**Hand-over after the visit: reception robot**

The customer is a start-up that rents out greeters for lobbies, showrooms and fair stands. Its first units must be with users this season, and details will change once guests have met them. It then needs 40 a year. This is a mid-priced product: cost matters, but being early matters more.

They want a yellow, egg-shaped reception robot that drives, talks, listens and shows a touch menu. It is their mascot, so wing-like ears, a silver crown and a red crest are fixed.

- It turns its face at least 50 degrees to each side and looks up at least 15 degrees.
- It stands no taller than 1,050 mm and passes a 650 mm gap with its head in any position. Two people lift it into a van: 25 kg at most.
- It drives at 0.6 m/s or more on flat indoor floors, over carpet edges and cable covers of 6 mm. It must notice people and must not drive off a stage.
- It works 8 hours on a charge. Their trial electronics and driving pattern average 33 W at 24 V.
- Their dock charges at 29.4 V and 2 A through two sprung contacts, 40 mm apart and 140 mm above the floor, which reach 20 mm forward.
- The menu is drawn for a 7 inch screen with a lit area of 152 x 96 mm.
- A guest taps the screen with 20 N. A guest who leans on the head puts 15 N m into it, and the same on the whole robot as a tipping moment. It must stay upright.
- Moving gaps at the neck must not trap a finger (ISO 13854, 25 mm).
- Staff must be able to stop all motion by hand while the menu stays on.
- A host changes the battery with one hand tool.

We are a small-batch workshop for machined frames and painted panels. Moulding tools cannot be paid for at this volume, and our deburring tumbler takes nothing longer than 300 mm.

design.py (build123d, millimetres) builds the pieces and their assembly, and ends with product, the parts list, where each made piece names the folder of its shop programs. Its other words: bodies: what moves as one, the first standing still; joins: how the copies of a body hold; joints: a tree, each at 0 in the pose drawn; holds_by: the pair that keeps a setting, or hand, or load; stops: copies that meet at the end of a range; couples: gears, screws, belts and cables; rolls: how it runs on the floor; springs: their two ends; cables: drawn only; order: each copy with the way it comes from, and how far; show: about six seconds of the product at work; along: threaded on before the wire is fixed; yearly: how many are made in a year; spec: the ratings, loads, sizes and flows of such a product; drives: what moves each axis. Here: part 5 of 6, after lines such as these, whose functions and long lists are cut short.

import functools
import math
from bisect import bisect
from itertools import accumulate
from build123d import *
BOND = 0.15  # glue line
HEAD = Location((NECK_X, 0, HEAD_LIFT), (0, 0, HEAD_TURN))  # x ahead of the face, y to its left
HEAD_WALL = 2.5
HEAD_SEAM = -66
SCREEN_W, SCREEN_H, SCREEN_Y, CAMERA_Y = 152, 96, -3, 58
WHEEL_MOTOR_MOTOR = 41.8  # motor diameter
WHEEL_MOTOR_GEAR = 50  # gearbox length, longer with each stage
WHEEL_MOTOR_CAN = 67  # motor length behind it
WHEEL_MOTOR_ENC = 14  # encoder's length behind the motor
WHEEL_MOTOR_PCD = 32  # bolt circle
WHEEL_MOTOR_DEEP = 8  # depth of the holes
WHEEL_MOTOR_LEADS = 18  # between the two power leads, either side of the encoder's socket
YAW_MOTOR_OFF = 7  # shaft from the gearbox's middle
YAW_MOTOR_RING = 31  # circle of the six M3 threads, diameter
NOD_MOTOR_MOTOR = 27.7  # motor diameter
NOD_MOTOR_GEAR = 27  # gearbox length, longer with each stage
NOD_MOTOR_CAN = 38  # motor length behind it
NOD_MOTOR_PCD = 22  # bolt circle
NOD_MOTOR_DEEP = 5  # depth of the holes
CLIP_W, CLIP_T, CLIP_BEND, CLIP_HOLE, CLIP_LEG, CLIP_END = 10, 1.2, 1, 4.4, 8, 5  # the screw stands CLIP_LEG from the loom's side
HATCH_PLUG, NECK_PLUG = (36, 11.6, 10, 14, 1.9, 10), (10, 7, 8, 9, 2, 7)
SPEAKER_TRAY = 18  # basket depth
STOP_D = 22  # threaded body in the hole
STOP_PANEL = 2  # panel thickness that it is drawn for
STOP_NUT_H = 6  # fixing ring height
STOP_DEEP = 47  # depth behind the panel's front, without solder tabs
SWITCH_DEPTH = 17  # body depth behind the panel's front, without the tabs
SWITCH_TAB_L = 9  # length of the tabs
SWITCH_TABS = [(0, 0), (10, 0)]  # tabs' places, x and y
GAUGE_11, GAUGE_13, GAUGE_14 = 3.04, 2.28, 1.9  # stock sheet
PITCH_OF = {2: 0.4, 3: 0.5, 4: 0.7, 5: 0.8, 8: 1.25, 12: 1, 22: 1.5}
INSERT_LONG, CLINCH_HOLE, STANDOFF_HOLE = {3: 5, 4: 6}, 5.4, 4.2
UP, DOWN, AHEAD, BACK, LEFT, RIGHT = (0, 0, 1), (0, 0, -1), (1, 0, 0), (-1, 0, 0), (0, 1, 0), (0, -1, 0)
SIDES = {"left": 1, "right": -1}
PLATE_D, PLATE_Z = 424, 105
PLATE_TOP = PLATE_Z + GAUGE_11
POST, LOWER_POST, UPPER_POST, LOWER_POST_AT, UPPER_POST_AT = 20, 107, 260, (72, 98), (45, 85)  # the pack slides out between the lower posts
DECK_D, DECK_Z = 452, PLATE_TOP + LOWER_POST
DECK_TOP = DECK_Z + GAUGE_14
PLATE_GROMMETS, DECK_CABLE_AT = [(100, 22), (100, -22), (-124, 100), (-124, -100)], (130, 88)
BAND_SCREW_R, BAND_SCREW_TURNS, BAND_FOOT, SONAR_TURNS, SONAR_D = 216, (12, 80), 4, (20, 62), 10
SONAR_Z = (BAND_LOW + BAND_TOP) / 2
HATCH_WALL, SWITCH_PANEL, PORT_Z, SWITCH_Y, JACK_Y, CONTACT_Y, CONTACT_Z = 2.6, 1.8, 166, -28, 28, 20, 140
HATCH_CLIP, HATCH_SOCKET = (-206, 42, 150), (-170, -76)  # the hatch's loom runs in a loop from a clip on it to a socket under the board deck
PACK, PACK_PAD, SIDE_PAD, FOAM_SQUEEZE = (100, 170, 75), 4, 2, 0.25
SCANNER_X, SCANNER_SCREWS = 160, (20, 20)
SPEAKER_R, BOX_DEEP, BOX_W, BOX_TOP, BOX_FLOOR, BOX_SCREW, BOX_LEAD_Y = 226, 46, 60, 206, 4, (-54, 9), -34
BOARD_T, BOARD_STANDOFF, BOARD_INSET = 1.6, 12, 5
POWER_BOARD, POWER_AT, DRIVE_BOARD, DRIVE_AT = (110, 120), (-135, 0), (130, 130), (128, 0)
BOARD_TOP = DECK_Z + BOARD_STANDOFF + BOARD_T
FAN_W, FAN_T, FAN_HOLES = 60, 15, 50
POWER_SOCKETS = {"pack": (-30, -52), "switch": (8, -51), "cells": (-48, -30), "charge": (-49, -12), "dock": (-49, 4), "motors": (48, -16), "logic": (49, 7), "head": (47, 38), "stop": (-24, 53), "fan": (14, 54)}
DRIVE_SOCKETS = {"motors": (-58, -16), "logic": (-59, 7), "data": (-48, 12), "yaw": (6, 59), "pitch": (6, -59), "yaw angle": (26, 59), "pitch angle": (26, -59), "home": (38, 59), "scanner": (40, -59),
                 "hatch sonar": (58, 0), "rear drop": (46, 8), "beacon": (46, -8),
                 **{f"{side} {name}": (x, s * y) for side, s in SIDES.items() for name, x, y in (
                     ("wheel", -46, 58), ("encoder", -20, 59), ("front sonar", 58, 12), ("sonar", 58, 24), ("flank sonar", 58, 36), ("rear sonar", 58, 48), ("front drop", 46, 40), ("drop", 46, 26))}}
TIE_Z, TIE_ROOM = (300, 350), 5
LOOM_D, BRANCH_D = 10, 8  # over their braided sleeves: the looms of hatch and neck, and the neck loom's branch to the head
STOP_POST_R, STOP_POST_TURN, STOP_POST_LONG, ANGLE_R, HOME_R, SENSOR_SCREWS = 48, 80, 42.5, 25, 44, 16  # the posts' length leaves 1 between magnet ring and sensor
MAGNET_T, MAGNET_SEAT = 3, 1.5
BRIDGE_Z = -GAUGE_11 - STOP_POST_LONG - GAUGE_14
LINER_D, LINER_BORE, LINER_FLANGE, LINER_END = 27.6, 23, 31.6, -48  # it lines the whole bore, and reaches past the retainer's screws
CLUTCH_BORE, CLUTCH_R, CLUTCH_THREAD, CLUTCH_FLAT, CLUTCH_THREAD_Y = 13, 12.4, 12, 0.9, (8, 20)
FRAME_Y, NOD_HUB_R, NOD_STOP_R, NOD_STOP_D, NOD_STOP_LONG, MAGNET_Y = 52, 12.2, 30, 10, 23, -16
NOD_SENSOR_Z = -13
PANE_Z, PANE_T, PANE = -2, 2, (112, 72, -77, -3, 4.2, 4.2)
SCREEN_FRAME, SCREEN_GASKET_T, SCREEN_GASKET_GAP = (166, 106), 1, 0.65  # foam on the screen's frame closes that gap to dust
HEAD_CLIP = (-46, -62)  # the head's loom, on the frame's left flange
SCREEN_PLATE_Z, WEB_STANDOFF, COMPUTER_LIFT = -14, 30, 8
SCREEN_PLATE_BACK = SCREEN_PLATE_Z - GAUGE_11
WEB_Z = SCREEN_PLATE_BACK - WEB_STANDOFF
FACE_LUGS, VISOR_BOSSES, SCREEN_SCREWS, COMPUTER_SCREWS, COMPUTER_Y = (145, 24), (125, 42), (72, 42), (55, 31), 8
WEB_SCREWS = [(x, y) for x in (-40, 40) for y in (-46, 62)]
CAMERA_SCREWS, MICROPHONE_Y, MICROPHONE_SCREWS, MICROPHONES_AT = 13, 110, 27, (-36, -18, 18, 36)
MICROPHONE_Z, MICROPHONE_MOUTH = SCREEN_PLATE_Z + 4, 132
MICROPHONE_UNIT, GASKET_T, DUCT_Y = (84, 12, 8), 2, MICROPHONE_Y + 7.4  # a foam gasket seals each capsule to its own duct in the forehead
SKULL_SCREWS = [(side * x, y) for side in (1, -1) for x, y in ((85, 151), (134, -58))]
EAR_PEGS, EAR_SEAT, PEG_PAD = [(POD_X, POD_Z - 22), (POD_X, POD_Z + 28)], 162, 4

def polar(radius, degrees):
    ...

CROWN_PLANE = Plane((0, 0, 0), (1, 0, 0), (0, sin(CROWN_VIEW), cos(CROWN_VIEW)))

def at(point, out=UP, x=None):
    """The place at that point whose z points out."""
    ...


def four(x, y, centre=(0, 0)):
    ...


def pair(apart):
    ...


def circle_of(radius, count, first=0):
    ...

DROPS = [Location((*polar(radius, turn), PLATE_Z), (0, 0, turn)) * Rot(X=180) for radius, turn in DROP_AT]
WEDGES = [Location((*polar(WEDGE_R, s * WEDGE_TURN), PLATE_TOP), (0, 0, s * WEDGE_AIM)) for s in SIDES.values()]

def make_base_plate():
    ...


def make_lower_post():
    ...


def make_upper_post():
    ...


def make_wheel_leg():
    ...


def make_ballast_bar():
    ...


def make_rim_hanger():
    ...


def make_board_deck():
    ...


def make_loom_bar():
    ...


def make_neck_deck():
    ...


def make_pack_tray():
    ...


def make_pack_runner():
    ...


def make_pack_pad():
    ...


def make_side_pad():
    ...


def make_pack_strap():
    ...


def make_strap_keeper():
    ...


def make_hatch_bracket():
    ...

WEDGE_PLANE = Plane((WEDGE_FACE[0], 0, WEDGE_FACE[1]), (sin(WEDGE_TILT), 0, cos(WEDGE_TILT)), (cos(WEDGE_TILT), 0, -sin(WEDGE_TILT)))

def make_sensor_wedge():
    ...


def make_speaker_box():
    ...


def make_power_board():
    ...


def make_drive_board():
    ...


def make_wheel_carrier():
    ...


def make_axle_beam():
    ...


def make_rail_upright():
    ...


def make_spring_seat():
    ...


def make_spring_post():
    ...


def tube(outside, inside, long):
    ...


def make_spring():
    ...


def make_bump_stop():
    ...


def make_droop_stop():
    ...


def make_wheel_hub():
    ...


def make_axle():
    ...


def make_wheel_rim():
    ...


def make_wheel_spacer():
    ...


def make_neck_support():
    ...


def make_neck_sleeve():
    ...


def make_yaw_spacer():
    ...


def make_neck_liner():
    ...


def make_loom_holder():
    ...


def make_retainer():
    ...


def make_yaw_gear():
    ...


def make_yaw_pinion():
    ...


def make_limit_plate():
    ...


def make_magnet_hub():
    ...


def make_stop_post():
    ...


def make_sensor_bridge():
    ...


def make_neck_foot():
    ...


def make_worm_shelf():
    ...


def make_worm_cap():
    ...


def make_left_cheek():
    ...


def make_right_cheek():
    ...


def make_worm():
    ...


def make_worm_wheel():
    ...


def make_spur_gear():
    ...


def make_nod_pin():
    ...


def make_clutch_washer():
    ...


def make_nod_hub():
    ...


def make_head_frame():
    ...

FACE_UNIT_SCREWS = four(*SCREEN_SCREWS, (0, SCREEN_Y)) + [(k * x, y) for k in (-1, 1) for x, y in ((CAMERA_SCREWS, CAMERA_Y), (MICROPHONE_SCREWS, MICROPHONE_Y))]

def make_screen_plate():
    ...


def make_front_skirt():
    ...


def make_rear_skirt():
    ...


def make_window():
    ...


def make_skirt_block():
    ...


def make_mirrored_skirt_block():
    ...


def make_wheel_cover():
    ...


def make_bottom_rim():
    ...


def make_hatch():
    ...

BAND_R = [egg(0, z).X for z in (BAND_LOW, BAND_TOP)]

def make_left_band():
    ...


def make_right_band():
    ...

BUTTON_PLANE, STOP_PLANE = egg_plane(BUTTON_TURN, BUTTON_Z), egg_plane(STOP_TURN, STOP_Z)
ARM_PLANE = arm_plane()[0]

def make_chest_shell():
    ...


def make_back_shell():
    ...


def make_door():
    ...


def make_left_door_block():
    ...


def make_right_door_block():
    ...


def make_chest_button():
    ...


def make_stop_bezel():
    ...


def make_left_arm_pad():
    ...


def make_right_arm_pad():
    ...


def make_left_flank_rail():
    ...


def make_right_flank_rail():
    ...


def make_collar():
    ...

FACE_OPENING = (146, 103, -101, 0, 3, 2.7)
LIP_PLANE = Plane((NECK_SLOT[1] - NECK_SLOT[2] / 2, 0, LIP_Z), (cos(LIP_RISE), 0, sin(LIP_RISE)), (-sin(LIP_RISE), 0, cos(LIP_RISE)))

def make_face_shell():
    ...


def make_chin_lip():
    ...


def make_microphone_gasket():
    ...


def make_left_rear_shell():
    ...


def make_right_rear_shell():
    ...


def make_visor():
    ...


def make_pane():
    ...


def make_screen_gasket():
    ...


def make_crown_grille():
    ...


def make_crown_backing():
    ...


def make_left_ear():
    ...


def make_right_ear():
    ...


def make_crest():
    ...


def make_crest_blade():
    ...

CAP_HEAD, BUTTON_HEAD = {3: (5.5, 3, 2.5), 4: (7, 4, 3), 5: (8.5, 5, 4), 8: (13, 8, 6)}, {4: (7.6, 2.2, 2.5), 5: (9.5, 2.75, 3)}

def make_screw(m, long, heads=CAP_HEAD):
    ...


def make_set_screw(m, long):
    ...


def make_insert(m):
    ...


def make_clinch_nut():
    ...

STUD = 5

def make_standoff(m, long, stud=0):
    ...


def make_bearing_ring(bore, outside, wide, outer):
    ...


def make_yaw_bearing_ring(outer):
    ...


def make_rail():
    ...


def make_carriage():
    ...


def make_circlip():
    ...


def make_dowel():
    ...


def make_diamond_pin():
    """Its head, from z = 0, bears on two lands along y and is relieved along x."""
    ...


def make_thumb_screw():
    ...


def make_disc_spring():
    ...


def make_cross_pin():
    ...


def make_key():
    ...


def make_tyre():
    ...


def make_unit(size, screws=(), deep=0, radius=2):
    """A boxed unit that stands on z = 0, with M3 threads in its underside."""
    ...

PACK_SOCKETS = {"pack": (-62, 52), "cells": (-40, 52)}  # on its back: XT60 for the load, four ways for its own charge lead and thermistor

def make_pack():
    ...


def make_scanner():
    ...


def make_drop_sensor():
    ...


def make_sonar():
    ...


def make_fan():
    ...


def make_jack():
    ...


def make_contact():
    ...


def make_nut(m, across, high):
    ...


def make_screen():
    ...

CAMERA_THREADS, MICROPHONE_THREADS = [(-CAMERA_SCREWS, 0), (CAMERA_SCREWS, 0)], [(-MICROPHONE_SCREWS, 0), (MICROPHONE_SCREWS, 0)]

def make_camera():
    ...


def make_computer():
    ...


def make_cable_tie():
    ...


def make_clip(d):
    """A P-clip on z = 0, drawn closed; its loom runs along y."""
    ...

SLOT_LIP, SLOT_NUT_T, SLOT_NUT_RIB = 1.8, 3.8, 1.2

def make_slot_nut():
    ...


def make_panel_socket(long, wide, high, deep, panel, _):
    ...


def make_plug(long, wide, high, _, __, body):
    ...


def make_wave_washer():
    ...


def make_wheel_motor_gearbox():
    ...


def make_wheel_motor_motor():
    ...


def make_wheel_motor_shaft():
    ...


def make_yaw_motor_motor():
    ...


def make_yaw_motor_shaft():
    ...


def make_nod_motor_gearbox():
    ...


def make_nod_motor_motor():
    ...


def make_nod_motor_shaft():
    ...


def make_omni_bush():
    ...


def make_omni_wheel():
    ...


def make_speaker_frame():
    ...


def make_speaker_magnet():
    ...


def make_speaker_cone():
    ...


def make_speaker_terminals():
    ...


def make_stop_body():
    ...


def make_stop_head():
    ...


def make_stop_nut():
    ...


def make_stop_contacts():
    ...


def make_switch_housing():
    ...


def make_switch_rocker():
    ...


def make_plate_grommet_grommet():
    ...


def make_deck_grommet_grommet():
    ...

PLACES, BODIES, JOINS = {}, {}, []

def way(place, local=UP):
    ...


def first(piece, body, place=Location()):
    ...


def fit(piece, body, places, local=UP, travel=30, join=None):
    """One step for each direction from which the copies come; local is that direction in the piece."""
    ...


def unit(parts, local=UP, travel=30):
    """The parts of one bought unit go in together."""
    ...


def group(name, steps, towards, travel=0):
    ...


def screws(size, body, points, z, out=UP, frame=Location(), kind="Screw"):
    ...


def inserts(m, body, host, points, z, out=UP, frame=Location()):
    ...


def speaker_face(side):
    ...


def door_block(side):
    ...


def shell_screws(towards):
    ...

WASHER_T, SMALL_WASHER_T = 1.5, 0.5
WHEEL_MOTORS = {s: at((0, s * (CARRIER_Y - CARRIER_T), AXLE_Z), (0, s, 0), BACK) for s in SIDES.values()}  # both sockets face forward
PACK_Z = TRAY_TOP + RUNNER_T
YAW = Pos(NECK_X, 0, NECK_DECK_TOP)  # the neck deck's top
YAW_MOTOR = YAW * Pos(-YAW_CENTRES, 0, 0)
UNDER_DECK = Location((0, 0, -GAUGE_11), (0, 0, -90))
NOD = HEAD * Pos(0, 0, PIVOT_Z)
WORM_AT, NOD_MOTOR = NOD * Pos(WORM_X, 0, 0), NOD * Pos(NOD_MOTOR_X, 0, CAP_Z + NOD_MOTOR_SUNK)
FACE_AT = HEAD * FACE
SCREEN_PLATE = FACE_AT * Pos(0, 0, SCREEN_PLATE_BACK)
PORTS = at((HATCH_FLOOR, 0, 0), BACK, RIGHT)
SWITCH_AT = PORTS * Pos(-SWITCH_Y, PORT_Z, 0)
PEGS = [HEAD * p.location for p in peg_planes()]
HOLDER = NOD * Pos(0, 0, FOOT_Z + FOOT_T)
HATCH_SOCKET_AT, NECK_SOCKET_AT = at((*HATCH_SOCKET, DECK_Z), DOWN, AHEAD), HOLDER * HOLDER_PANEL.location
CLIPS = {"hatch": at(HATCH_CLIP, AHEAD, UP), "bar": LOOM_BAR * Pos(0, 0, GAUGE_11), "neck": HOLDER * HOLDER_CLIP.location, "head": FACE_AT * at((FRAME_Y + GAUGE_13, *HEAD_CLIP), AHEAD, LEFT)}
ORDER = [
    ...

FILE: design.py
    # the face
    *group("face", [
        *first("Face shell", "head", FACE_AT),
        *inserts(3, "head", "Face shell-1", four(*FACE_LUGS), SCREEN_PLATE_Z, DOWN, FACE_AT),
        *inserts(3, "head", "Face shell-1", SKULL_SCREWS, HEAD_SEAM, DOWN, FACE_AT),
        *fit("Chin lip", "head", HEAD * LIP_PLANE.location, UP, 10, (["Face shell-1"], "glue")),
        *fit("Aerial", "head", FACE_AT * Pos(0, FACE_OPENING[2] - 6, -HEAD_WALL - BOND - 1), DOWN, 20, (["Face shell-1"], "glue")),
        *group("visor", [
            *first("Visor", "head", FACE_AT),
            *inserts(3, "head", "Visor-1", four(*VISOR_BOSSES), SCREEN_PLATE_Z, DOWN, FACE_AT),
            *fit("Pane", "head", FACE_AT * Pos(0, 0, PANE_Z - PANE_T), DOWN, 20, (["Visor-1"], "glue"))], way(FACE_AT), 30),
        *group("screen", [
            *first("Screen plate", "head", SCREEN_PLATE),
            *fit("Web standoff", "head", [FACE_AT * Pos(*p, WEB_Z) for p in WEB_SCREWS], DOWN),
            *screws("M3x8", "head", WEB_SCREWS, SCREEN_PLATE_Z, UP, FACE_AT),
            *fit("Screen", "head", FACE_AT * Pos(0, SCREEN_Y, SCREEN_PLATE_Z)),
            *fit("Screen gasket", "head", FACE_AT * Pos(0, SCREEN_Y, PANE_Z - PANE_T - SCREEN_GASKET_GAP), UP, 10, (["Screen-1"], "glue")),
            *fit("Camera", "head", FACE_AT * Pos(0, CAMERA_Y, SCREEN_PLATE_Z)),
            *fit("Microphones", "head", FACE_AT * Pos(0, MICROPHONE_Y, SCREEN_PLATE_Z)),
            *fit("Microphone gasket", "head", FACE_AT * at((0, MICROPHONE_Y + MICROPHONE_UNIT[1] / 2, MICROPHONE_Z), LEFT, AHEAD), UP, 10, (["Microphones-1"], "glue")),
            *screws("M3x6", "head", FACE_UNIT_SCREWS, 0, DOWN, SCREEN_PLATE),
            *fit("Computer standoff", "head", [SCREEN_PLATE * Pos(*p, 0) * Rot(X=180) for p in four(*COMPUTER_SCREWS, (0, COMPUTER_Y))], UP, 12),
            *fit("Computer", "head", SCREEN_PLATE * Pos(0, COMPUTER_Y, -COMPUTER_LIFT) * Rot(Y=180)),
            *screws("M3x6", "head", four(*COMPUTER_SCREWS, (0, COMPUTER_Y)), -COMPUTER_LIFT - BOARD_T, DOWN, SCREEN_PLATE)], way(FACE_AT, DOWN), 80),
        *screws("M3x8", "head", four(*FACE_LUGS) + four(*VISOR_BOSSES), 0, DOWN, SCREEN_PLATE),
        *fit("Crown backing", "head", FACE_AT, tuple(CROWN_PLANE.z_dir), 30, (["Face shell-1"], "glue")),
        *fit("Crown grille", "head", FACE_AT, tuple(CROWN_PLANE.z_dir), 30, (["Face shell-1"], "glue"))], way(FACE_AT), 90),
    *screws("M3x6", "head", WEB_SCREWS, WEB_Z - GAUGE_13, DOWN, FACE_AT),
    # the back of the head
    *group("rear head", [
        *first("Left rear shell", "head", FACE_AT * Rot(Z=-90)),
        *fit("Right rear shell", "head", FACE_AT * Rot(Z=-90), RIGHT, 20, (["Left rear shell-1"], "glue")),
        *(step for name, pegs, towards in (("Left ear", PEGS[:2], LEFT), ("Right ear", PEGS[2:4], RIGHT), ("Crest", PEGS[4:], UP)) for step in group(name.lower(), [
            *first(name, "head", HEAD), *(step for peg in pegs for step in inserts(3, "head", f"{name}-1", [(0, 0)], 0.2, DOWN, peg))], way(HEAD, towards), 60)),
        *(step for peg in PEGS for step in screws("M3x8", "head", [(0, 0)], -PEG_PAD, DOWN, peg)),
        *fit("Crest blade", "head", HEAD, (0.6, 0, 0.8), 60, (["Crest-1"], "glue"))], way(HEAD, BACK), 260),
    *screws("M3x10", "head", SKULL_SCREWS, HEAD_SEAM - 5, DOWN, FACE_AT),
    # chest and back go on last, and come off first: their screws lie under the arm pads, which snap on
    *group("chest", [*first("Chest shell", "base"), *fit("Chest button", "base", BUTTON_PLANE.location, UP, 15, (["Chest shell-1"], "glue"))], AHEAD, 250),
    *shell_screws(1),
    *group("back", [
        *first("Back shell", "base"),
        *fit("Stop bezel", "base", STOP_PLANE.location, DOWN, 20, (["Back shell-1"], "glue")),
        *unit([("Stop button", "base", STOP_PLANE.location), ("Stop button head", "stop button", STOP_PLANE.location)], UP, 30),
        *fit("Stop button nut", "base", STOP_PLANE.location, DOWN, 20),
        *fit("Stop contacts", "base", STOP_PLANE.location, DOWN, 20),
        *fit("Door", "base", Location(), BACK, 60),
        *door_block("left"), *door_block("right")], BACK, 250),
    *shell_screws(-1),
    *(step for side, s in SIDES.items() for step in fit(f"{side.title()} arm pad", "base", Location(), (0, s * ARM_PLANE.z_dir.Y, ARM_PLANE.z_dir.Z), 40, ([f"{side.title()} flank rail-1"], "snap"))),
]


def placed(piece, shape):
    return [place * shape for place in PLACES[piece]]


# ================================================================ cables
SOCKET_Z, LOOM_END = BOARD_TOP + 6, CLIP_W / 2 + 3  # a loom's sleeve ends just beyond its clip
SHEATH, POLES = "dark grey rubber", ((1, "red plastic"), (-1, "black plastic"))


def point(place, *local):
    return [round(v, 2) for v in (place * Pos(*local)).position]


def on(place, local, heading):
    return point(place, *local), way(place, heading)


def cable(d, finish, *stops):
    """A stop is a point, or a point and a direction; a body's name holds for the stops after it. Between up and down it arches."""
    body, rows = "base", []
    for stop in stops:
        if isinstance(stop, str):
            body = stop
            continue
        spot, heading = (Vector(*stop[0]), stop[1]) if len(stop) == 2 else (Vector(*stop), None)
        if heading == DOWN and rows and rows[-1][2] == UP:
            last = rows[-1][1]
            span = Vector(spot.X - last.X, spot.Y - last.Y)
            rows.append((body, Vector((last.X + spot.X) / 2, (last.Y + spot.Y) / 2, max(last.Z, spot.Z) + min(span.length / 2, 32)), tuple(span)))
        rows.append((body, spot, heading))
    ways = [Vector(*h) if h else (p - rows[k - 1][1]).normalized() + (rows[k + 1][1] - p).normalized() for k, (_, p, h) in enumerate(rows)]
    return {"d": d, "finish": finish, "through": [[b, [round(v, 2) for v in p], [round(v, 3) for v in w.normalized()]] for (b, p, _), w in zip(rows, ways)]}


def socket(board, name, heading=DOWN, dx=0, dy=0):
    centre, (x, y) = (POWER_AT, POWER_SOCKETS[name]) if board == "power" else (DRIVE_AT, DRIVE_SOCKETS[name])
    return (centre[0] + x + dx, centre[1] + y + dy, SOCKET_Z), heading


def through_plate(k, dx, dy):
    return [((PLATE_GROMMETS[k][0] + dx, PLATE_GROMMETS[k][1] + dy, z), UP) for z in (PLATE_Z - 2, PLATE_TOP + 2)]


def through_deck(end, side, dx, dy):
    return [((end * (DECK_CABLE_AT[0] + dx), side * (DECK_CABLE_AT[1] + dy), z), UP) for z in (DECK_Z - 3, SOCKET_Z)]


def down_post(dx, d):
    return [((UPPER_POST_AT[0] + dx, UPPER_POST_AT[1] - POST / 2 - d / 2 - 0.2, z), DOWN) for z in (TIE_Z[1] + 4, TIE_Z[0] - 4)]


def at_clip(name, end, lane=(0, 0)):
    """Where a loom, or a lead in that lane of it, enters (-1) or leaves (1) its clip."""
    d, sense = {"hatch": (LOOM_D, -1), "bar": (LOOM_D, 1), "neck": (LOOM_D, -1), "head": (BRANCH_D, 1)}[name]
    return on(CLIPS[name], (lane[0], sense * end * LOOM_END, d / 2 + CLIP_T + lane[1]), (0, sense, 0))


def from_hatch(d, finish, start, over, lane):
    """A port's short lead into the hatch's loom."""
    return cable(d, finish, start, over, at_clip("hatch", -1, lane))


def hatch_socket(dx, dy=0):
    return (HATCH_SOCKET[0] + dx, HATCH_SOCKET[1] + dy, DECK_Z + HATCH_PLUG[3]), UP


def neck_plug(dx, dy, heading):
    return on(NECK_SOCKET_AT, (dx, dy, NECK_PLUG[2] + NECK_PLUG[5]), heading)


def to_computer(d, finish, x, lane):
    """Out of the head's loom, and round a standoff to the computer's lower sockets."""
    low = HEAD_CLIP[0] - 24
    return cable(d, finish, "head", at_clip("head", 1, lane), on(FACE_AT, (x / 2 + 28, low, COMPUTER_SOCKET_Z), BACK),
                 on(FACE_AT, (x, HEAD_CLIP[0], COMPUTER_SOCKET_Z), LEFT), on(FACE_AT, (x, COMPUTER_Y - 36, COMPUTER_SOCKET_Z), LEFT))


def wheel_cables(side, s):
    """Two power leads and the encoder's cable leave the motor's cap, and bow up to the plate with slack for the suspension."""
    def lead(d, finish, start, over, lane, name, dx=0):
        x, y, z = point(WHEEL_MOTORS[s], *start)
        return cable(d, finish, "drive axle", ((x, y, z + over), AHEAD), "base", ((PLATE_GROMMETS[0][0] - 26, s * (PLATE_GROMMETS[0][1] + lane), z + over - 6), AHEAD),
                     *through_plate(s < 0, -2.5, s * lane), *through_deck(1, s, -6 + lane, 4), socket("drive", f"{side} {name}", dx=dx))

    cap, radius = -WHEEL_MOTOR_GEAR - WHEEL_MOTOR_CAN - WHEEL_MOTOR_ENC / 2, 0.45 * WHEEL_MOTOR_MOTOR
    return [lead(3, SHEATH, (-radius - 3, 0, cap), 0, 0, "encoder"),
            *(lead(2, finish, (-math.sqrt(radius ** 2 - WHEEL_MOTOR_LEADS ** 2 / 4), 0, cap), k * WHEEL_MOTOR_LEADS / 2, 3 * k, "wheel", 2 * k) for k, finish in POLES)]


def speaker_wire(side, k, finish):
    face = speaker_face(side)
    return cable(1.6, finish, on(face, (3 * k, -23, -SPEAKER_TRAY - 1.3), RIGHT), on(face, (k, BOX_LEAD_Y, -32), DOWN), on(face, (k, BOX_LEAD_Y, -BOX_DEEP - 2), DOWN),
                 *through_deck(1, side, -3 + k, -6), (50, side * 40 + k, 280), at_clip("bar", -1, (side * 3.4, k - 1)))


def sonar_end(turn):
    return (*polar(sum(BAND_R) / 2 - 20.8, turn), SONAR_Z), (*polar(-1, turn), 0)


def across(side, name, lane):
    """Forward over the board deck, outside the posts, to the drive board's front edge."""
    x, y, _ = socket("drive", name)[0]
    return [((-60, side * (104 + lane), 256), AHEAD), ((70, side * (104 + lane), 256), AHEAD), (x - 22, y + side * 30, 268), socket("drive", name)]


def pack_lead(name, dy=0):
    y, z = PACK_SOCKETS[name]
    return (-PACK[0] / 2 - 6, y + dy, PACK_Z + z), BACK


COMPUTER_SOCKET_Z = SCREEN_PLATE_BACK - COMPUTER_LIFT - 5.5
SENSOR_Z = BRIDGE_Z + GAUGE_14 + 2
CABLES = [
    # supply
    *(cable(3, finish, pack_lead("pack", 3.6 * k), (-108, -72 + 3 * k, 172), *through_deck(-1, -1, 2 * k, 7), socket("power", "pack", dx=-3.6 * k)) for k, finish in POLES),
    cable(4, SHEATH, pack_lead("cells"), (-108, -58, 170), *through_deck(-1, -1, 6, 1), socket("power", "cells")),
    # the hatch's eight leads join one loom, whose loop of 300 lets the hatch come out and hang under its opening; one plug then frees it, and the pack's way is clear
    *(from_hatch(3, "red plastic", on(SWITCH_AT, (*tab, -SWITCH_DEPTH - SWITCH_TAB_L), DOWN), ((-186 + 2 * k, -12, 164), LEFT), (1.5 * k, 2.6)) for k, tab in zip((-1, 1), SWITCH_TABS)),
    *(from_hatch(1.8, finish, on(PORTS, (-JACK_Y, PORT_Z + k, -13), DOWN), ((-201 + k, 18, 160), DOWN), (3.6, k - 1)) for k, finish in POLES),
    *(from_hatch(1.8, finish, on(PORTS, (k * CONTACT_Y, CONTACT_Z, -14), DOWN), (-202, 4 - 19 * k, 143), (-3.6, k - 1)) for k, finish in POLES),
    from_hatch(2.5, SHEATH, on(PORTS, (0, PORT_Z, -20), DOWN), ((-196, 12, 161), LEFT), (1.4, -1.6)),
    from_hatch(3, SHEATH, on(PORTS, (0, CONTACT_Z, -20), DOWN), ((-195, 13, 143), LEFT), (-1.4, -1.6)),
    cable(LOOM_D, SHEATH, at_clip("hatch", -1), at_clip("hatch", 1), ((-165, 83, 150), AHEAD), ((-126, 44, 144), RIGHT), ((-126, -34, 140), RIGHT), ((-146, -68, 148), (-0.8, -0.4, 0.45)),
          on(HATCH_SOCKET_AT, (0, 0, HATCH_PLUG[2] + HATCH_PLUG[5]), DOWN)),
    *(cable(3, "red plastic", hatch_socket(12 + 2 * k), socket("power", "switch", dx=2 * k)) for k in (-1, 1)),
    *(cable(1.8, finish, hatch_socket(dx + k, 2), socket("power", name, dy=1.5 * k)) for name, dx in (("charge", -13), ("dock", -8)) for k, finish in POLES),
    cable(2.5, SHEATH, hatch_socket(-2, -2), (-150, -100, 256), *across(-1, "hatch sonar", 6)),
    cable(3, SHEATH, hatch_socket(3, -2), (-146, -96, 254), *across(-1, "beacon", 3.5)),
    *(cable(3, finish, socket("power", "motors", UP, dy=2 * k), socket("drive", "motors", dy=2 * k)) for k, finish in POLES),
    cable(4, SHEATH, socket("power", "logic", UP), socket("drive", "logic")),
    *(cable(1.4, finish, ((-FAN_W / 2, 16 + k, DECK_TOP + 8), BACK), (-70, 36 + k, 248), (-108, 52 + k, 254), socket("power", "fan", dx=k)) for k, finish in POLES),
    cable(1.8, "yellow plastic", on(STOP_PLANE.location, (0, 17, 8 - STOP_DEEP), LEFT), on(STOP_PLANE.location, (0, 30, -STOP_DEEP - 3), DOWN), on(STOP_PLANE.location, (0, 16, -STOP_DEEP - 14), RIGHT),
          (-140, 46, 330), socket("power", "stop", dx=1.5)),
    cable(1.8, "yellow plastic", on(STOP_PLANE.location, (0, -17, 8 - STOP_DEEP), RIGHT), (-156, 50, 320), socket("power", "stop", dx=-1.5)),
    # wheels and the sensors of the base
    *(lead for side, s in SIDES.items() for lead in wheel_cables(side, s)),
    cable(3, SHEATH, ((SCANNER_X - 35, 0, PLATE_Z - 7), BACK), (106, 8, 90), ((97, -8, 82), RIGHT), *through_plate(1, 3, -1), *through_deck(1, -1, 2, -6), socket("drive", "scanner")),
    *(cable(2.5, SHEATH, on(WEDGES[s < 0] * WEDGE_PLANE.location, (6.5, 0, 8), AHEAD), on(WEDGES[s < 0], (22, 0, 44), UP), *through_deck(1, s, 7, 1), socket("drive", f"{side} front drop")) for side, s in SIDES.items()),
    *(cable(2.5, SHEATH, on(DROPS[s < 0], (-6.5, 0, 8), BACK), (-84, s * 156, 93), (-104, s * 139, 88), ((PLATE_GROMMETS[2][0], s * 116, 86), (0, -s, 0)), *through_plate(2 + (s < 0), 0, s * 2), *through_deck(-1, s, -4, -4), *across(s, f"{side} drop", 0))
      for side, s in SIDES.items()),
    cable(2.5, SHEATH, on(DROPS[2], (-6.5, 0, 8), BACK), (-140, 22, 92), ((PLATE_GROMMETS[2][0], 80, 86), LEFT), *through_plate(2, 0, -3), *through_deck(-1, 1, -6, 1), *across(1, "rear drop", 3)),
    *(cable(2.5, SHEATH, sonar_end(s * SONAR_TURNS[0]), (186, s * 58, 254), socket("drive", f"{side} front sonar")) for side, s in SIDES.items()),
    *(cable(2.5, SHEATH, sonar_end(s * SONAR_TURNS[1]), (110, s * 130, 250), (168, s * 56, 262), socket("drive", f"{side} sonar")) for side, s in SIDES.items()),
    *(cable(2.5, SHEATH, sonar_end(s * (180 - SONAR_TURNS[1])), *across(s, f"{side} flank sonar", 12)[1:]) for side, s in SIDES.items()),
    *(cable(2.5, SHEATH, sonar_end(s * (180 - SONAR_TURNS[0])), (-184, s * 88, 250), *across(s, f"{side} rear sonar", 9)) for side, s in SIDES.items()),
    # the turning joint
    cable(4.5, SHEATH, on(YAW_MOTOR * UNDER_DECK, (0, -18, -64.3), DOWN), (-50, 20, 378), (6, 56, 384), *down_post(-5, 4.5), (92, 68, 266), socket("drive", "yaw")),
    cable(2.5, SHEATH, on(YAW, (ANGLE_R, 11, SENSOR_Z), LEFT), point(YAW, 42, 44, SENSOR_Z), *down_post(1, 2.5), (100, 68, 274), socket("drive", "yaw angle")),
    cable(2.5, SHEATH, on(YAW, (HOME_R, 11, SENSOR_Z), LEFT), point(YAW, 56, 44, SENSOR_Z), *down_post(4, 2.5), (110, 68, 278), socket("drive", "home")),
    cable(4.5, SHEATH, socket("power", "head", UP), (-56, 18, 276), at_clip("bar", -1, (0, -2.5))),
    cable(3.5, SHEATH, socket("drive", "data", UP), (30, 8, 280), at_clip("bar", -1, (1.2, 1.4))),
    *(speaker_wire(s, k, finish) for s in SIDES.values() for k, finish in POLES),
    cable(2.5, SHEATH, socket("drive", "pitch angle", UP), (56, -28, 286), at_clip("bar", -1, (-1.8, 0.6))),
    *(cable(1.6, finish, socket("drive", "pitch", UP, dx=k), (50, -20 + k, 280), at_clip("bar", -1, (k - 1.6, 3))) for k, finish in POLES),
    cable(LOOM_D, SHEATH, at_clip("bar", -1), at_clip("bar", 1), (point(YAW, 0, 0, LINER_END - 4), UP), "neck", at_clip("neck", -1), at_clip("neck", 1)),
    # above it, five cores go to the neck's socket; the nod motor and its angle sensor come out with their plug
    cable(4, SHEATH, "neck", at_clip("neck", 1, (0, -3)), on(NECK_SOCKET_AT, (0, 0, -NECK_PLUG[3]), UP)),
    cable(2.5, SHEATH, "neck", on(NOD, (0, -22, NOD_SENSOR_Z - 6), DOWN), on(HOLDER, (-20, -19, 48), BACK), on(HOLDER, (-52, -19, 48), BACK), on(HOLDER, (-62, -18, 39), DOWN), neck_plug(-3, 0, DOWN)),
    *(cable(1.6, finish, "neck", neck_plug(1.5 + k, -1.5, UP), on(NOD_MOTOR, (k * 0.33 * NOD_MOTOR_MOTOR, 0, -NOD_MOTOR_GEAR - NOD_MOTOR_CAN - 6), UP)) for k, finish in POLES),
    # the rest loop round the back of the left cheek, which takes up the nod, to a clip on the head frame
    cable(BRANCH_D, SHEATH, "neck", at_clip("neck", 1, (0, 1)), on(HOLDER, (-28, 4, 43), BACK), on(HOLDER, (-52, 6, 41), BACK), on(HOLDER, (-80, 34, 36), LEFT), on(HOLDER, (-52, 61, 30), AHEAD),
          "head", at_clip("head", -1), at_clip("head", 1)),
    to_computer(4.5, SHEATH, -5, (1.6, 0)),
    to_computer(3.5, SHEATH, 5, (-2.2, 0)),
    *(to_computer(1.6, finish, s * 15 + k, (k - 1, 3 * s)) for s in SIDES.values() for k, finish in POLES),
    # in the head
    cable(3, "black plastic", "head", on(FACE_AT, (77, 10, SCREEN_PLATE_Z + 3.6), DOWN), on(FACE_AT, (77, 24, -25), LEFT), on(FACE_AT, (62, COMPUTER_Y + 30, COMPUTER_SOCKET_Z - 4), BACK),
          on(FACE_AT, (44, COMPUTER_Y + 32, COMPUTER_SOCKET_Z), BACK)),
    cable(2.4, "black plastic", "head", on(FACE_AT, (-6, CAMERA_Y + 6, -11), LEFT), on(FACE_AT, (-6, 73, -11), LEFT), on(FACE_AT, (-6, 82, -20), DOWN), on(FACE_AT, (-6, 73, COMPUTER_SOCKET_Z), RIGHT),
          on(FACE_AT, (-6, COMPUTER_Y + 36, COMPUTER_SOCKET_Z), RIGHT)),
    cable(2.4, "black plastic", "head", on(FACE_AT, (10, MICROPHONE_Y - 6, -11), RIGHT), on(FACE_AT, (10, 66, COMPUTER_SOCKET_Z), RIGHT), on(FACE_AT, (10, COMPUTER_Y + 36, COMPUTER_SOCKET_Z), RIGHT)),
    cable(1.2, "grey plastic", "head", on(FACE_AT, (-16, FACE_OPENING[2] - 6, -HEAD_WALL - 1), DOWN), on(FACE_AT, (-28, -80, COMPUTER_SOCKET_Z), LEFT), on(FACE_AT, (-28, COMPUTER_Y - 36, COMPUTER_SOCKET_Z), LEFT)),
]

if __name__ == "__main__":
    assembly = Compound(children=[
        PLACES["Base plate"][0] * make_base_plate(),  # Base plate-1
        *placed("Lower post", make_lower_post()),  # Lower post
        *placed("Upper post", make_upper_post()),  # Upper post
        *placed("Rim hanger", make_rim_hanger()),  # Rim hanger
        PLACES["Board deck"][0] * make_board_deck(),  # Board deck-1
        PLACES["Neck deck"][0] * make_neck_deck(),  # Neck deck-1
        PLACES["Pack tray"][0] * make_pack_tray(),  # Pack tray-1
        PLACES["Pack strap"][0] * make_pack_strap(),  # Pack strap-1
        *placed("Hatch bracket", make_hatch_bracket()),  # Hatch bracket
        *placed("Speaker box", make_speaker_box()),  # Speaker box
        PLACES["Power board"][0] * make_power_board(),  # Power board-1
        PLACES["Drive board"][0] * make_drive_board(),  # Drive board-1
        *placed("Wheel carrier", make_wheel_carrier()),  # Wheel carrier
        *placed("Rail upright", make_rail_upright()),  # Rail upright
        *placed("Spring seat", make_spring_seat()),  # Spring seat
        *placed("Sensor wedge", make_sensor_wedge()),  # Sensor wedge
        *placed("Spring post", make_spring_post()),  # Spring post
        *placed("Spring", make_spring()),  # Spring
        *placed("Bump stop", make_bump_stop()),  # Bump stop
        *placed("Droop stop", make_droop_stop()),  # Droop stop
        *placed("Wheel hub", make_wheel_hub()),  # Wheel hub
        *placed("Axle", make_axle()),  # Axle
        *placed("Wheel spacer", make_wheel_spacer()),  # Wheel spacer
        *placed("Wheel rim", make_wheel_rim()),  # Wheel rim
        PLACES["Pack pad"][0] * make_pack_pad(),  # Pack pad-1
        PLACES["Neck support"][0] * make_neck_support(),  # Neck support-1
        PLACES["Neck sleeve"][0] * make_neck_sleeve(),  # Neck sleeve-1
        PLACES["Retainer"][0] * make_retainer(),  # Retainer-1
        PLACES["Yaw gear"][0] * make_yaw_gear(),  # Yaw gear-1
        PLACES["Yaw pinion"][0] * make_yaw_pinion(),  # Yaw pinion-1
        PLACES["Limit plate"][0] * make_limit_plate(),  # Limit plate-1
        PLACES["Sensor bridge"][0] * make_sensor_bridge(),  # Sensor bridge-1
        PLACES["Neck foot"][0] * make_neck_foot(),  # Neck foot-1
        PLACES["Left cheek"][0] * make_left_cheek(),  # Left cheek-1
        PLACES["Right cheek"][0] * make_right_cheek(),  # Right cheek-1
        PLACES["Worm shelf"][0] * make_worm_shelf(),  # Worm shelf-1
        PLACES["Worm cap"][0] * make_worm_cap(),  # Worm cap-1
        PLACES["Worm"][0] * make_worm(),  # Worm-1
        PLACES["Worm wheel"][0] * make_worm_wheel(),  # Worm wheel-1
        *placed("Spur gear", make_spur_gear()),  # Spur gear
        PLACES["Nod pin"][0] * make_nod_pin(),  # Nod pin-1
        *placed("Nod hub", make_nod_hub()),  # Nod hub
        PLACES["Head frame"][0] * make_head_frame(),  # Head frame-1
        PLACES["Screen plate"][0] * make_screen_plate(),  # Screen plate-1

        PLACES["Bottom rim"][0] * make_bottom_rim(),  # Bottom rim-1
        *placed("Wheel cover", make_wheel_cover()),  # Wheel cover
        PLACES["Front skirt"][0] * make_front_skirt(),  # Front skirt-1
        PLACES["Rear skirt"][0] * make_rear_skirt(),  # Rear skirt-1
        PLACES["Window"][0] * make_window(),  # Window-1
        *placed("Skirt block", make_skirt_block()),  # Skirt block
        *placed("Mirrored skirt block", make_mirrored_skirt_block()),  # Mirrored skirt block
        PLACES["Hatch"][0] * make_hatch(),  # Hatch-1
        *placed("Left band", make_left_band()),  # Left band
        *placed("Right band", make_right_band()),  # Right band
        PLACES["Chest shell"][0] * make_chest_shell(),  # Chest shell-1
        PLACES["Back shell"][0] * make_back_shell(),  # Back shell-1
        PLACES["Left arm pad"][0] * make_left_arm_pad(),  # Left arm pad-1
        PLACES["Right arm pad"][0] * make_right_arm_pad(),  # Right arm pad-1
        PLACES["Chest button"][0] * make_chest_button(),  # Chest button-1
        PLACES["Stop bezel"][0] * make_stop_bezel(),  # Stop bezel-1
        PLACES["Left flank rail"][0] * make_left_flank_rail(),  # Left flank rail-1
        PLACES["Right flank rail"][0] * make_right_flank_rail(),  # Right flank rail-1
        PLACES["Collar"][0] * make_collar(),  # Collar-1
        PLACES["Face shell"][0] * make_face_shell(),  # Face shell-1
        PLACES["Left rear shell"][0] * make_left_rear_shell(),  # Left rear shell-1
        PLACES["Right rear shell"][0] * make_right_rear_shell(),  # Right rear shell-1
        PLACES["Visor"][0] * make_visor(),  # Visor-1
        PLACES["Pane"][0] * make_pane(),  # Pane-1
        PLACES["Crown backing"][0] * make_crown_backing(),  # Crown backing-1
        PLACES["Crown grille"][0] * make_crown_grille(),  # Crown grille-1
        PLACES["Left ear"][0] * make_left_ear(),  # Left ear-1
        PLACES["Right ear"][0] * make_right_ear(),  # Right ear-1
        PLACES["Crest"][0] * make_crest(),  # Crest-1
        PLACES["Crest blade"][0] * make_crest_blade(),  # Crest blade-1
        PLACES["Door"][0] * make_door(),  # Door-1
        PLACES["Left door block"][0] * make_left_door_block(),  # Left door block-1
        PLACES["Right door block"][0] * make_right_door_block(),  # Right door block-1
        *placed("Wheel leg", make_wheel_leg()),  # Wheel leg
        *placed("Stop post", make_stop_post()),  # Stop post
        *placed("Pack runner", make_pack_runner()),  # Pack runner
        *placed("Side pad", make_side_pad()),  # Side pad
        PLACES["Strap keeper"][0] * make_strap_keeper(),  # Strap keeper-1
        PLACES["Magnet hub"][0] * make_magnet_hub(),  # Magnet hub-1
        PLACES["Clutch washer"][0] * make_clutch_washer(),  # Clutch washer-1
        PLACES["Microphone gasket"][0] * make_microphone_gasket(),  # Microphone gasket-1
        PLACES["Screen gasket"][0] * make_screen_gasket(),  # Screen gasket-1
        PLACES["Chin lip"][0] * make_chin_lip(),  # Chin lip-1
        PLACES["Axle beam"][0] * make_axle_beam(),  # Axle beam-1
        PLACES["Yaw spacer"][0] * make_yaw_spacer(),  # Yaw spacer-1
        PLACES["Neck liner"][0] * make_neck_liner(),  # Neck liner-1
        PLACES["Loom holder"][0] * make_loom_holder(),  # Loom holder-1
        PLACES["Loom bar"][0] * make_loom_bar(),  # Loom bar-1
        *placed("Ballast bar", make_ballast_bar()),  # Ballast bar
        *placed("Wheel gearbox", make_wheel_motor_gearbox()),  # Wheel gearbox
        *placed("Wheel motor", make_wheel_motor_motor()),  # Wheel motor
        *placed("Wheel motor shaft", make_wheel_motor_shaft()),  # Wheel motor shaft
        PLACES["Yaw motor"][0] * make_yaw_motor_motor(),  # Yaw motor-1
        PLACES["Yaw motor shaft"][0] * make_yaw_motor_shaft(),  # Yaw motor shaft-1
        PLACES["Nod gearbox"][0] * make_nod_motor_gearbox(),  # Nod gearbox-1
        PLACES["Nod motor"][0] * make_nod_motor_motor(),  # Nod motor-1
        PLACES["Nod motor shaft"][0] * make_nod_motor_shaft(),  # Nod motor shaft-1
        *placed("Omni wheel bush", make_omni_bush()),  # Omni wheel bush
        *placed("Omni wheel", make_omni_wheel()),  # Omni wheel
        *placed("Speaker frame", make_speaker_frame()),  # Speaker frame
        *placed("Speaker magnet", make_speaker_magnet()),  # Speaker magnet
        *placed("Speaker cone", make_speaker_cone()),  # Speaker cone
        *placed("Speaker terminals", make_speaker_terminals()),  # Speaker terminals
        PLACES["Stop button"][0] * make_stop_body(),  # Stop button-1
        PLACES["Stop button head"][0] * make_stop_head(),  # Stop button head-1
        PLACES["Stop button nut"][0] * make_stop_nut(),  # Stop button nut-1
        PLACES["Stop contacts"][0] * make_stop_contacts(),  # Stop contacts-1
        *placed("Plate grommet", make_plate_grommet_grommet()),  # Plate grommet
        *placed("Deck grommet", make_deck_grommet_grommet()),  # Deck grommet
        *placed("Drop sensor", make_drop_sensor()),  # Drop sensor
        *placed("Cable tie", make_cable_tie()),  # Cable tie
        *placed("Loom clip", make_clip(LOOM_D)),  # Loom clip
        PLACES["Branch clip"][0] * make_clip(BRANCH_D),  # Branch clip-1
        PLACES["Hatch socket"][0] * make_panel_socket(*HATCH_PLUG),  # Hatch socket-1
        PLACES["Hatch plug"][0] * make_plug(*HATCH_PLUG),  # Hatch plug-1
        PLACES["Neck socket"][0] * make_panel_socket(*NECK_PLUG),  # Neck socket-1
        PLACES["Neck plug"][0] * make_plug(*NECK_PLUG),  # Neck plug-1
        *placed("Slot nut", make_slot_nut()),  # Slot nut
        PLACES["Wave washer"][0] * make_wave_washer(),  # Wave washer-1
        *placed("Wheel bearing outer ring", make_bearing_ring(12, 28, 8, True)),  # Wheel bearing outer ring
        *placed("Wheel bearing inner ring", make_bearing_ring(12, 28, 8, False)),  # Wheel bearing inner ring
        *placed("Worm bearing outer ring", make_bearing_ring(6, 15, 5, True)),  # Worm bearing outer ring
        *placed("Worm bearing inner ring", make_bearing_ring(6, 15, 5, False)),  # Worm bearing inner ring
        *placed("Nod bearing outer ring", make_bearing_ring(10, 19, 5, True)),  # Nod bearing outer ring
        *placed("Nod bearing inner ring", make_bearing_ring(10, 19, 5, False)),  # Nod bearing inner ring
        *placed("Yaw bearing outer ring", make_yaw_bearing_ring(True)),  # Yaw bearing outer ring
        *placed("Yaw bearing inner ring", make_yaw_bearing_ring(False)),  # Yaw bearing inner ring
        *placed("Cross pin", make_cross_pin()),  # Cross pin
        *placed("Small washer", tube(7, 3.2, SMALL_WASHER_T)),  # Small washer
        *placed("Tyre", make_tyre()),  # Tyre
        *placed("Rail", make_rail()),  # Rail
        *placed("Carriage", make_carriage()),  # Carriage
        *placed("Dowel", make_dowel()),  # Dowel
        *placed("Diamond pin", make_diamond_pin()),  # Diamond pin
        *placed("Key", make_key()),  # Key
        *placed("Clinch nut", make_clinch_nut()),  # Clinch nut
        *placed("Circlip", make_circlip()),  # Circlip
        *placed("Disc spring", make_disc_spring()),  # Disc spring
        PLACES["Clutch nut"][0] * make_nut(CLUTCH_THREAD, 18, 7),  # Clutch nut-1
        *placed("Thumb screw", make_thumb_screw()),  # Thumb screw
        *placed("Washer", tube(25, 5.3, WASHER_T)),  # Washer
        PLACES["Battery pack"][0] * make_pack(),  # Battery pack-1
        PLACES["Laser scanner"][0] * make_scanner(),  # Laser scanner-1
        *placed("Sonar", make_sonar()),  # Sonar
        PLACES["Beacon receiver"][0] * make_sonar(),  # Beacon receiver-1
        PLACES["Fan"][0] * make_fan(),  # Fan-1
        PLACES["Main switch"][0] * make_switch_housing(),  # Main switch-1
        PLACES["Main switch rocker"][0] * make_switch_rocker(),  # Main switch rocker-1
        PLACES["Charge socket"][0] * make_jack(),  # Charge socket-1
        PLACES["Socket nut"][0] * make_nut(8, 11, 2),  # Socket nut-1
        *placed("Docking contact", make_contact()),  # Docking contact
        *placed("Contact nut", make_nut(5, 8, 4.7)),  # Contact nut
        PLACES["Yaw magnet"][0] * tube(52, 42, MAGNET_T),  # Yaw magnet-1
        PLACES["Nod magnet"][0] * tube(30, 12.1, MAGNET_T),  # Nod magnet-1
        *placed("Angle sensor", make_unit((12, 22, 4), pair(SENSOR_SCREWS), 4)),  # Angle sensor
        PLACES["Home switch"][0] * make_unit((12, 22, 8), pair(SENSOR_SCREWS), 5),  # Home switch-1
        PLACES["Screen"][0] * make_screen(),  # Screen-1
        PLACES["Camera"][0] * make_camera(),  # Camera-1
        PLACES["Microphones"][0] * make_unit(MICROPHONE_UNIT, MICROPHONE_THREADS, 5),  # Microphones-1
        PLACES["Computer"][0] * make_computer(),  # Computer-1
        PLACES["Aerial"][0] * make_unit((40, 8, 1)),  # Aerial-1
        *placed("Board standoff", tube(STANDOFF_HOLE, 3, BOARD_STANDOFF)),  # Board standoff
        *placed("Computer standoff", make_standoff(3, COMPUTER_LIFT, STUD)),  # Computer standoff
        *placed("Web standoff", make_standoff(3, WEB_STANDOFF)),  # Web standoff
        *placed("Stop sleeve", tube(NOD_STOP_D, 5.3, NOD_STOP_LONG)),  # Stop sleeve
        *placed("Button screw M4x6", make_screw(4, 6, BUTTON_HEAD)),  # Button screw M4x6
        *placed("Button screw M4x8", make_screw(4, 8, BUTTON_HEAD)),  # Button screw M4x8
        *placed("Button screw M4x12", make_screw(4, 12, BUTTON_HEAD)),  # Button screw M4x12
        *placed("Button screw M5x12", make_screw(5, 12, BUTTON_HEAD)),  # Button screw M5x12
        *placed("Insert M3", make_insert(3)),  # Insert M3
        *placed("Insert M4", make_insert(4)),  # Insert M4
        *placed("Screw M3x5", make_screw(3, 5)),  # Screw M3x5
        *placed("Screw M3x6", make_screw(3, 6)),  # Screw M3x6
        *placed("Screw M3x8", make_screw(3, 8)),  # Screw M3x8
        *placed("Screw M3x10", make_screw(3, 10)),  # Screw M3x10
        *placed("Screw M3x12", make_screw(3, 12)),  # Screw M3x12
        *placed("Screw M3x16", make_screw(3, 16)),  # Screw M3x16
        *placed("Screw M4x8", make_screw(4, 8)),  # Screw M4x8
        *placed("Screw M4x10", make_screw(4, 10)),  # Screw M4x10
        *placed("Screw M4x12", make_screw(4, 12)),  # Screw M4x12
        *placed("Screw M4x16", make_screw(4, 16)),  # Screw M4x16
        *placed("Screw M4x20", make_screw(4, 20)),  # Screw M4x20
        *placed("Screw M5x12", make_screw(5, 12)),  # Screw M5x12
        *placed("Screw M5x30", make_screw(5, 30)),  # Screw M5x30
        *placed("Screw M8x55", make_screw(8, 55)),  # Screw M8x55
        *placed("Set screw M3x5", make_set_screw(3, 5)),  # Set screw M3x5
        *placed("Set screw M5x6", make_set_screw(5, 6)),  # Set screw M5x6
    ])

# ================================================================ the product
YELLOW, WHITE, SILVER, RED = "#e9cb0e paint", "#e6e8ea paint", "#c9ccd0 paint", "#c8281e paint"
GLOSS_BLACK, MATT_BLACK, SMOKE = "#111111 paint", "#1f1f20 paint", "#141416 plastic"
WHEEL_MOTOR = "planetary gear motor 42 mm, 24 V, 110 rpm, 2.7 N m, with flying leads and a side-entry encoder"
YAW_GEAR_MOTOR = "gear motor 37 mm, 12 V, 60 rpm, 0.5 N m, encoder"
NOD_GEAR_MOTOR = "planetary gear motor 28 mm, 12 V, 220 rpm, 0.2 N m"
YAW_BEARING = "thin section bearing 40 x 52 x 7, radial, 3.4 kN"
OMNI_WHEEL = "double omni wheel 80 x 34, rubber rollers, two ball bearings, bore 8, 30 kg"
HATCH_CONNECTOR = "keyed panel socket and latching plug, 16 ways in two rows, 4.2 pitch, 6 A a way"
NECK_CONNECTOR = "keyed panel socket and latching plug, 6 ways in two rows, 3.0 pitch, 5 A a way"
LOUDSPEAKER = "full-range loudspeaker 52 x 52 x 32, 4 ohm, 5 W"
MAIN_SWITCH = "rectangular rocker switch 31 x 25, cut-out 28.5 x 22, 1-pole, 16 A"
GUIDE = "profile rail and carriage miniature 12, standard, 100 long, 2.84 kN"
STOP_BUTTON = "emergency stop button 22 mm, 30 mm head, twist release, 1 NC"


def made(folder, material, finish):
    return {"folder": folder, "material": material, "finish": finish}


def bought(name, material, finish, grams, listed=(), **more):
    return {"bought": name, "material": material, "finish": finish, "grams": grams, **({"threads": listed} if listed else {}), **more}


def threads(m, places, z0, z1, male=False, pitch=None):
    return [{"male": male, "d": m, "pitch": pitch or PITCH_OF[m], "from": [x, y, z0], "to": [x, y, z1]} for x, y in places]


def hinge(name, on, moves, where, axis, **more):
    return {"name": name, "type": "hinge", "on": on, "moves": moves, "at": list(where), "axis": list(axis), **more}


product = {
    "name": "Reception robot",
    "yearly": 40,
    "pieces": {
        "Base plate": made("base_plate", "mild steel S235", "zinc steel"),
        "Lower post": made("lower_post", "aluminium 6063-T6", "aluminium"),
        "Upper post": made("upper_post", "aluminium 6063-T6", "aluminium"),
        "Rim hanger": made("rim_hanger", "aluminium 6061-T6", "aluminium"),
        "Board deck": made("board_deck", "aluminium 5052-H32", "aluminium"),
        "Neck deck": made("neck_deck", "aluminium 5052-H32", "aluminium"),
        "Pack tray": made("pack_tray", "aluminium 5052-H32", "aluminium"),
        "Pack strap": made("pack_strap", "aluminium 5052-H32", "aluminium"),
        "Hatch bracket": made("hatch_bracket", "steel DC01", "zinc steel"),
        "Speaker box": made("speaker_box", "ABS", "black plastic"),
        "Power board": made("power_board", "FR4", "green plastic"),
        "Drive board": made("drive_board", "FR4", "green plastic"),
        "Wheel carrier": made("wheel_carrier", "aluminium 6061-T6", "aluminium"),
        "Rail upright": made("rail_upright", "aluminium 6061-T6", "aluminium"),
        "Spring seat": made("spring_seat", "aluminium 6061-T6", "aluminium"),
        "Sensor wedge": made("sensor_wedge", "ABS", "black plastic"),
        "Spring post": made("spring_post", "stainless steel 303", "stainless steel"),
        "Spring": made("spring", "spring steel", "blackened steel"),
        "Bump stop": made("bump_stop", "rubber EPDM", "black rubber"),
        "Droop stop": made("droop_stop", "rubber EPDM", "black rubber"),
        "Wheel hub": made("wheel_hub", "aluminium 6061-T6", "aluminium"),
        "Axle": made("axle", "stainless steel 303", "stainless steel"),
        "Wheel spacer": made("wheel_spacer", "stainless steel 303", "stainless steel"),
        "Wheel rim": made("wheel_rim", "aluminium 6061-T6", "aluminium"),
        "Pack pad": made("pack_pad", "foam", "black rubber"),
        "Neck support": made("neck_support", "aluminium 6061-T6", "aluminium"),
        "Neck sleeve": made("neck_sleeve", "aluminium 6061-T6", "#1f1f20 anodised"),
        "Retainer": made("retainer", "aluminium 6061-T6", "aluminium"),
        "Yaw gear": made("yaw_gear", "acetal (POM)", "white plastic"),
        "Yaw pinion": made("yaw_pinion", "brass C360", "brass"),
        "Limit plate": made("limit_plate", "steel DC01", "zinc steel"),
        "Sensor bridge": made("sensor_bridge", "aluminium 5052-H32", "aluminium"),
        "Neck foot": made("neck_foot", "aluminium 6061-T6", "aluminium"),
        "Left cheek": made("left_cheek", "aluminium 6061-T6", "aluminium"),
        "Right cheek": made("right_cheek", "aluminium 6061-T6", "aluminium"),
        "Worm shelf": made("worm_shelf", "aluminium 6061-T6", "aluminium"),
        "Worm cap": made("worm_cap", "aluminium 6061-T6", "aluminium"),
        "Worm": made("worm", "stainless steel 303", "stainless steel"),
        "Worm wheel": made("worm_wheel", "phosphor bronze", "bronze"),
        "Spur gear": made("spur_gear", "brass C360", "brass"),
        "Nod pin": made("nod_pin", "steel C45", "blackened steel"),
        "Nod hub": made("nod_hub", "aluminium 6061-T6", "aluminium"),
        "Head frame": made("head_frame", "aluminium 5052-H32", "aluminium"),
        "Screen plate": made("screen_plate", "aluminium 5052-H32", "aluminium"),
        "Bottom rim": made("bottom_rim", "ABS", "black plastic"),
        "Wheel cover": made("wheel_cover", "ABS", WHITE),
        "Front skirt": made("front_skirt", "ABS", YELLOW),
        "Rear skirt": made("rear_skirt", "ABS", YELLOW),
        "Window": made("window", "PC", SMOKE),
        "Skirt block": made("skirt_block", "ABS", "black plastic"),
        "Mirrored skirt block": made("mirrored_skirt_block", "ABS", "black plastic"),
        "Hatch": made("hatch", "ABS", YELLOW),
        "Left band": made("left_band", "ABS", GLOSS_BLACK),
        "Right band": made("right_band", "ABS", GLOSS_BLACK),
        "Chest shell": made("chest_shell", "ABS", YELLOW),
        "Back shell": made("back_shell", "ABS", YELLOW),
        "Left arm pad": made("left_arm_pad", "ABS", YELLOW),
        "Right arm pad": made("right_arm_pad", "ABS", YELLOW),
        "Chest button": made("chest_button", "ABS", "chrome"),
        "Stop bezel": made("stop_bezel", "ABS", YELLOW),
        "Left flank rail": made("left_flank_rail", "ABS", "black plastic"),
        "Right flank rail": made("right_flank_rail", "ABS", "black plastic"),
        "Collar": made("collar", "ABS", MATT_BLACK),
        "Face shell": made("face_shell", "ABS", YELLOW),
        "Left rear shell": made("left_rear_shell", "ABS", YELLOW),
        "Right rear shell": made("right_rear_shell", "ABS", YELLOW),
        "Visor": made("visor", "ABS", MATT_BLACK),
        "Pane": made("pane", "acrylic", SMOKE),
        "Crown backing": made("crown_backing", "ABS", MATT_BLACK),
        "Crown grille": made("crown_grille", "ABS", SILVER),
        "Left ear": made("left_ear", "ABS", YELLOW),
        "Right ear": made("right_ear", "ABS", YELLOW),
        "Crest": made("crest", "ABS", RED),
        "Crest blade": made("crest_blade", "ABS", "chrome"),
        "Door": made("door", "ABS", YELLOW),
        "Left door block": made("left_door_block", "ABS", "black plastic"),
        "Right door block": made("right_door_block", "ABS", "black plastic"),
        "Wheel leg": made("wheel_leg", "aluminium 6061-T6", "aluminium"),
        "Stop post": made("stop_post", "aluminium 6061-T6", "aluminium"),
        "Pack runner": made("pack_runner", "ABS", "black plastic"),
        "Side pad": made("side_pad", "foam", "black rubber"),
        "Strap keeper": made("strap_keeper", "ABS", "black plastic"),
        "Magnet hub": made("magnet_hub", "aluminium 6061-T6", "aluminium"),
        "Clutch washer": made("clutch_washer", "stainless steel 304", "stainless steel"),
        "Microphone gasket": made("microphone_gasket", "foam", "black rubber"),
        "Screen gasket": made("screen_gasket", "foam", "black rubber"),
        "Chin lip": made("chin_lip", "rubber EPDM", "#e9cb0e rubber"),
        "Axle beam": made("axle_beam", "aluminium 5052-H32", "aluminium"),
        "Yaw spacer": made("yaw_spacer", "aluminium 6061-T6", "aluminium"),
        "Neck liner": made("neck_liner", "ABS", "black plastic"),
        "Loom holder": made("loom_holder", "ABS", "black plastic"),
        "Loom bar": made("loom_bar", "aluminium 5052-H32", "aluminium"),
        "Ballast bar": made("ballast_bar", "mild steel S235", "zinc steel"),
        "Wheel gearbox": bought(WHEEL_MOTOR, "steel and zinc", "steel", 350, threads(4, circle_of(WHEEL_MOTOR_PCD / 2, 4, 45), 0, -WHEEL_MOTOR_DEEP)),
        "Wheel motor": bought(WHEEL_MOTOR, "zinc steel", "grey zinc steel", 352),
        "Wheel motor shaft": bought(WHEEL_MOTOR, "steel C45", "steel", 11.8),
        "Yaw motor": bought(YAW_GEAR_MOTOR, "steel", "zinc steel", 170, threads(3, [(x, y - YAW_MOTOR_OFF) for x, y in circle_of(YAW_MOTOR_RING / 2, 6, 30)], 0, -3)),
        "Yaw motor shaft": bought(YAW_GEAR_MOTOR, "steel", "steel", 7),
        "Nod gearbox": bought(NOD_GEAR_MOTOR, "steel and zinc", "steel", 70.2, threads(3, circle_of(NOD_MOTOR_PCD / 2, 4, 45), 0, -NOD_MOTOR_DEEP)),
        "Nod motor": bought(NOD_GEAR_MOTOR, "zinc steel", "grey zinc steel", 85),
        "Nod motor shaft": bought(NOD_GEAR_MOTOR, "steel C45", "steel", 5.3),
        "Omni wheel bush": bought(OMNI_WHEEL, "steel", "steel", 22),
        "Omni wheel": bought(OMNI_WHEEL, "PA6 and rubber", "dark grey plastic", 125),
        "Speaker frame": bought(LOUDSPEAKER, "zinc steel", "zinc steel", 67),
        "Speaker magnet": bought(LOUDSPEAKER, "hard ferrite", "black ferrite", 37),
        "Speaker cone": bought(LOUDSPEAKER, "paper", "black paper", 1.4, flexible=True),
        "Speaker terminals": bought(LOUDSPEAKER, "tinned brass on fibre board", "tin", 0.4),
        "Stop button": bought(STOP_BUTTON, "pa6", "black plastic", 14, threads(STOP_D, [(0, 0)], -13, -0.5, True)),
        "Stop button head": bought(STOP_BUTTON, "pa6", "red plastic", 9),
        "Stop button nut": bought(STOP_BUTTON, "pa6", "grey plastic", 4, threads(STOP_D, [(0, 0)], -STOP_PANEL - STOP_NUT_H, -STOP_PANEL)),
        "Stop contacts": bought(STOP_BUTTON, "pa6", "grey plastic", 17),
        "Plate grommet": bought("rubber grommet for a 20 mm hole, 20 x 15, 3 mm panel", "rubber", "black rubber", 2.17, flexible=True),
        "Deck grommet": bought("rubber grommet for a 30 mm hole, 30 x 24, 2 mm panel", "rubber", "black rubber", 4.22, flexible=True),
        "Drop sensor": bought("infrared distance sensor 40 to 300 mm, 5 V", "plastic", "black plastic", 6),
        "Cable tie": bought("nylon cable tie 3.6 wide, drawn tight and cut", "PA6", "black plastic", 0.5, flexible=True),
        "Loom clip": bought("nylon P-clip 10 mm, 10 wide, M4, black", "pa6", "black plastic", 0.85, flexible=True),
        "Branch clip": bought("nylon P-clip 8 mm, 10 wide, M4, black", "pa6", "black plastic", 0.75, flexible=True),
        "Hatch socket": bought(HATCH_CONNECTOR, "pa66", "white plastic", 8),
        "Hatch plug": bought(HATCH_CONNECTOR, "pa66", "white plastic", 7),
        "Neck socket": bought(NECK_CONNECTOR, "pa66", "black plastic", 1.5),
        "Neck plug": bought(NECK_CONNECTOR, "pa66", "black plastic", 1.2),
        "Slot nut": bought("T-slot nut for profile 20, slot 6, M4, slide-in, steel", "mild steel", "zinc steel", 2.6, threads(4, [(0, 0)], SLOT_NUT_RIB, -SLOT_NUT_T)),
        "Wave washer": bought("wave spring washer for bearing 6808, 51.6 x 46 x 0.6, 60 N", "spring steel", "bright steel", 2, flexible=True),
        "Wheel bearing outer ring": {"bought": "BEARING 6001"},
        "Wheel bearing inner ring": {"bought": "BEARING 6001"},
        "Worm bearing outer ring": {"bought": "BEARING 696"},
        "Worm bearing inner ring": {"bought": "BEARING 696"},
        "Nod bearing outer ring": {"bought": "BEARING 6800"},
        "Nod bearing inner ring": {"bought": "BEARING 6800"},
        "Yaw bearing outer ring": bought(YAW_BEARING, "bearing steel", "ground steel", 19),
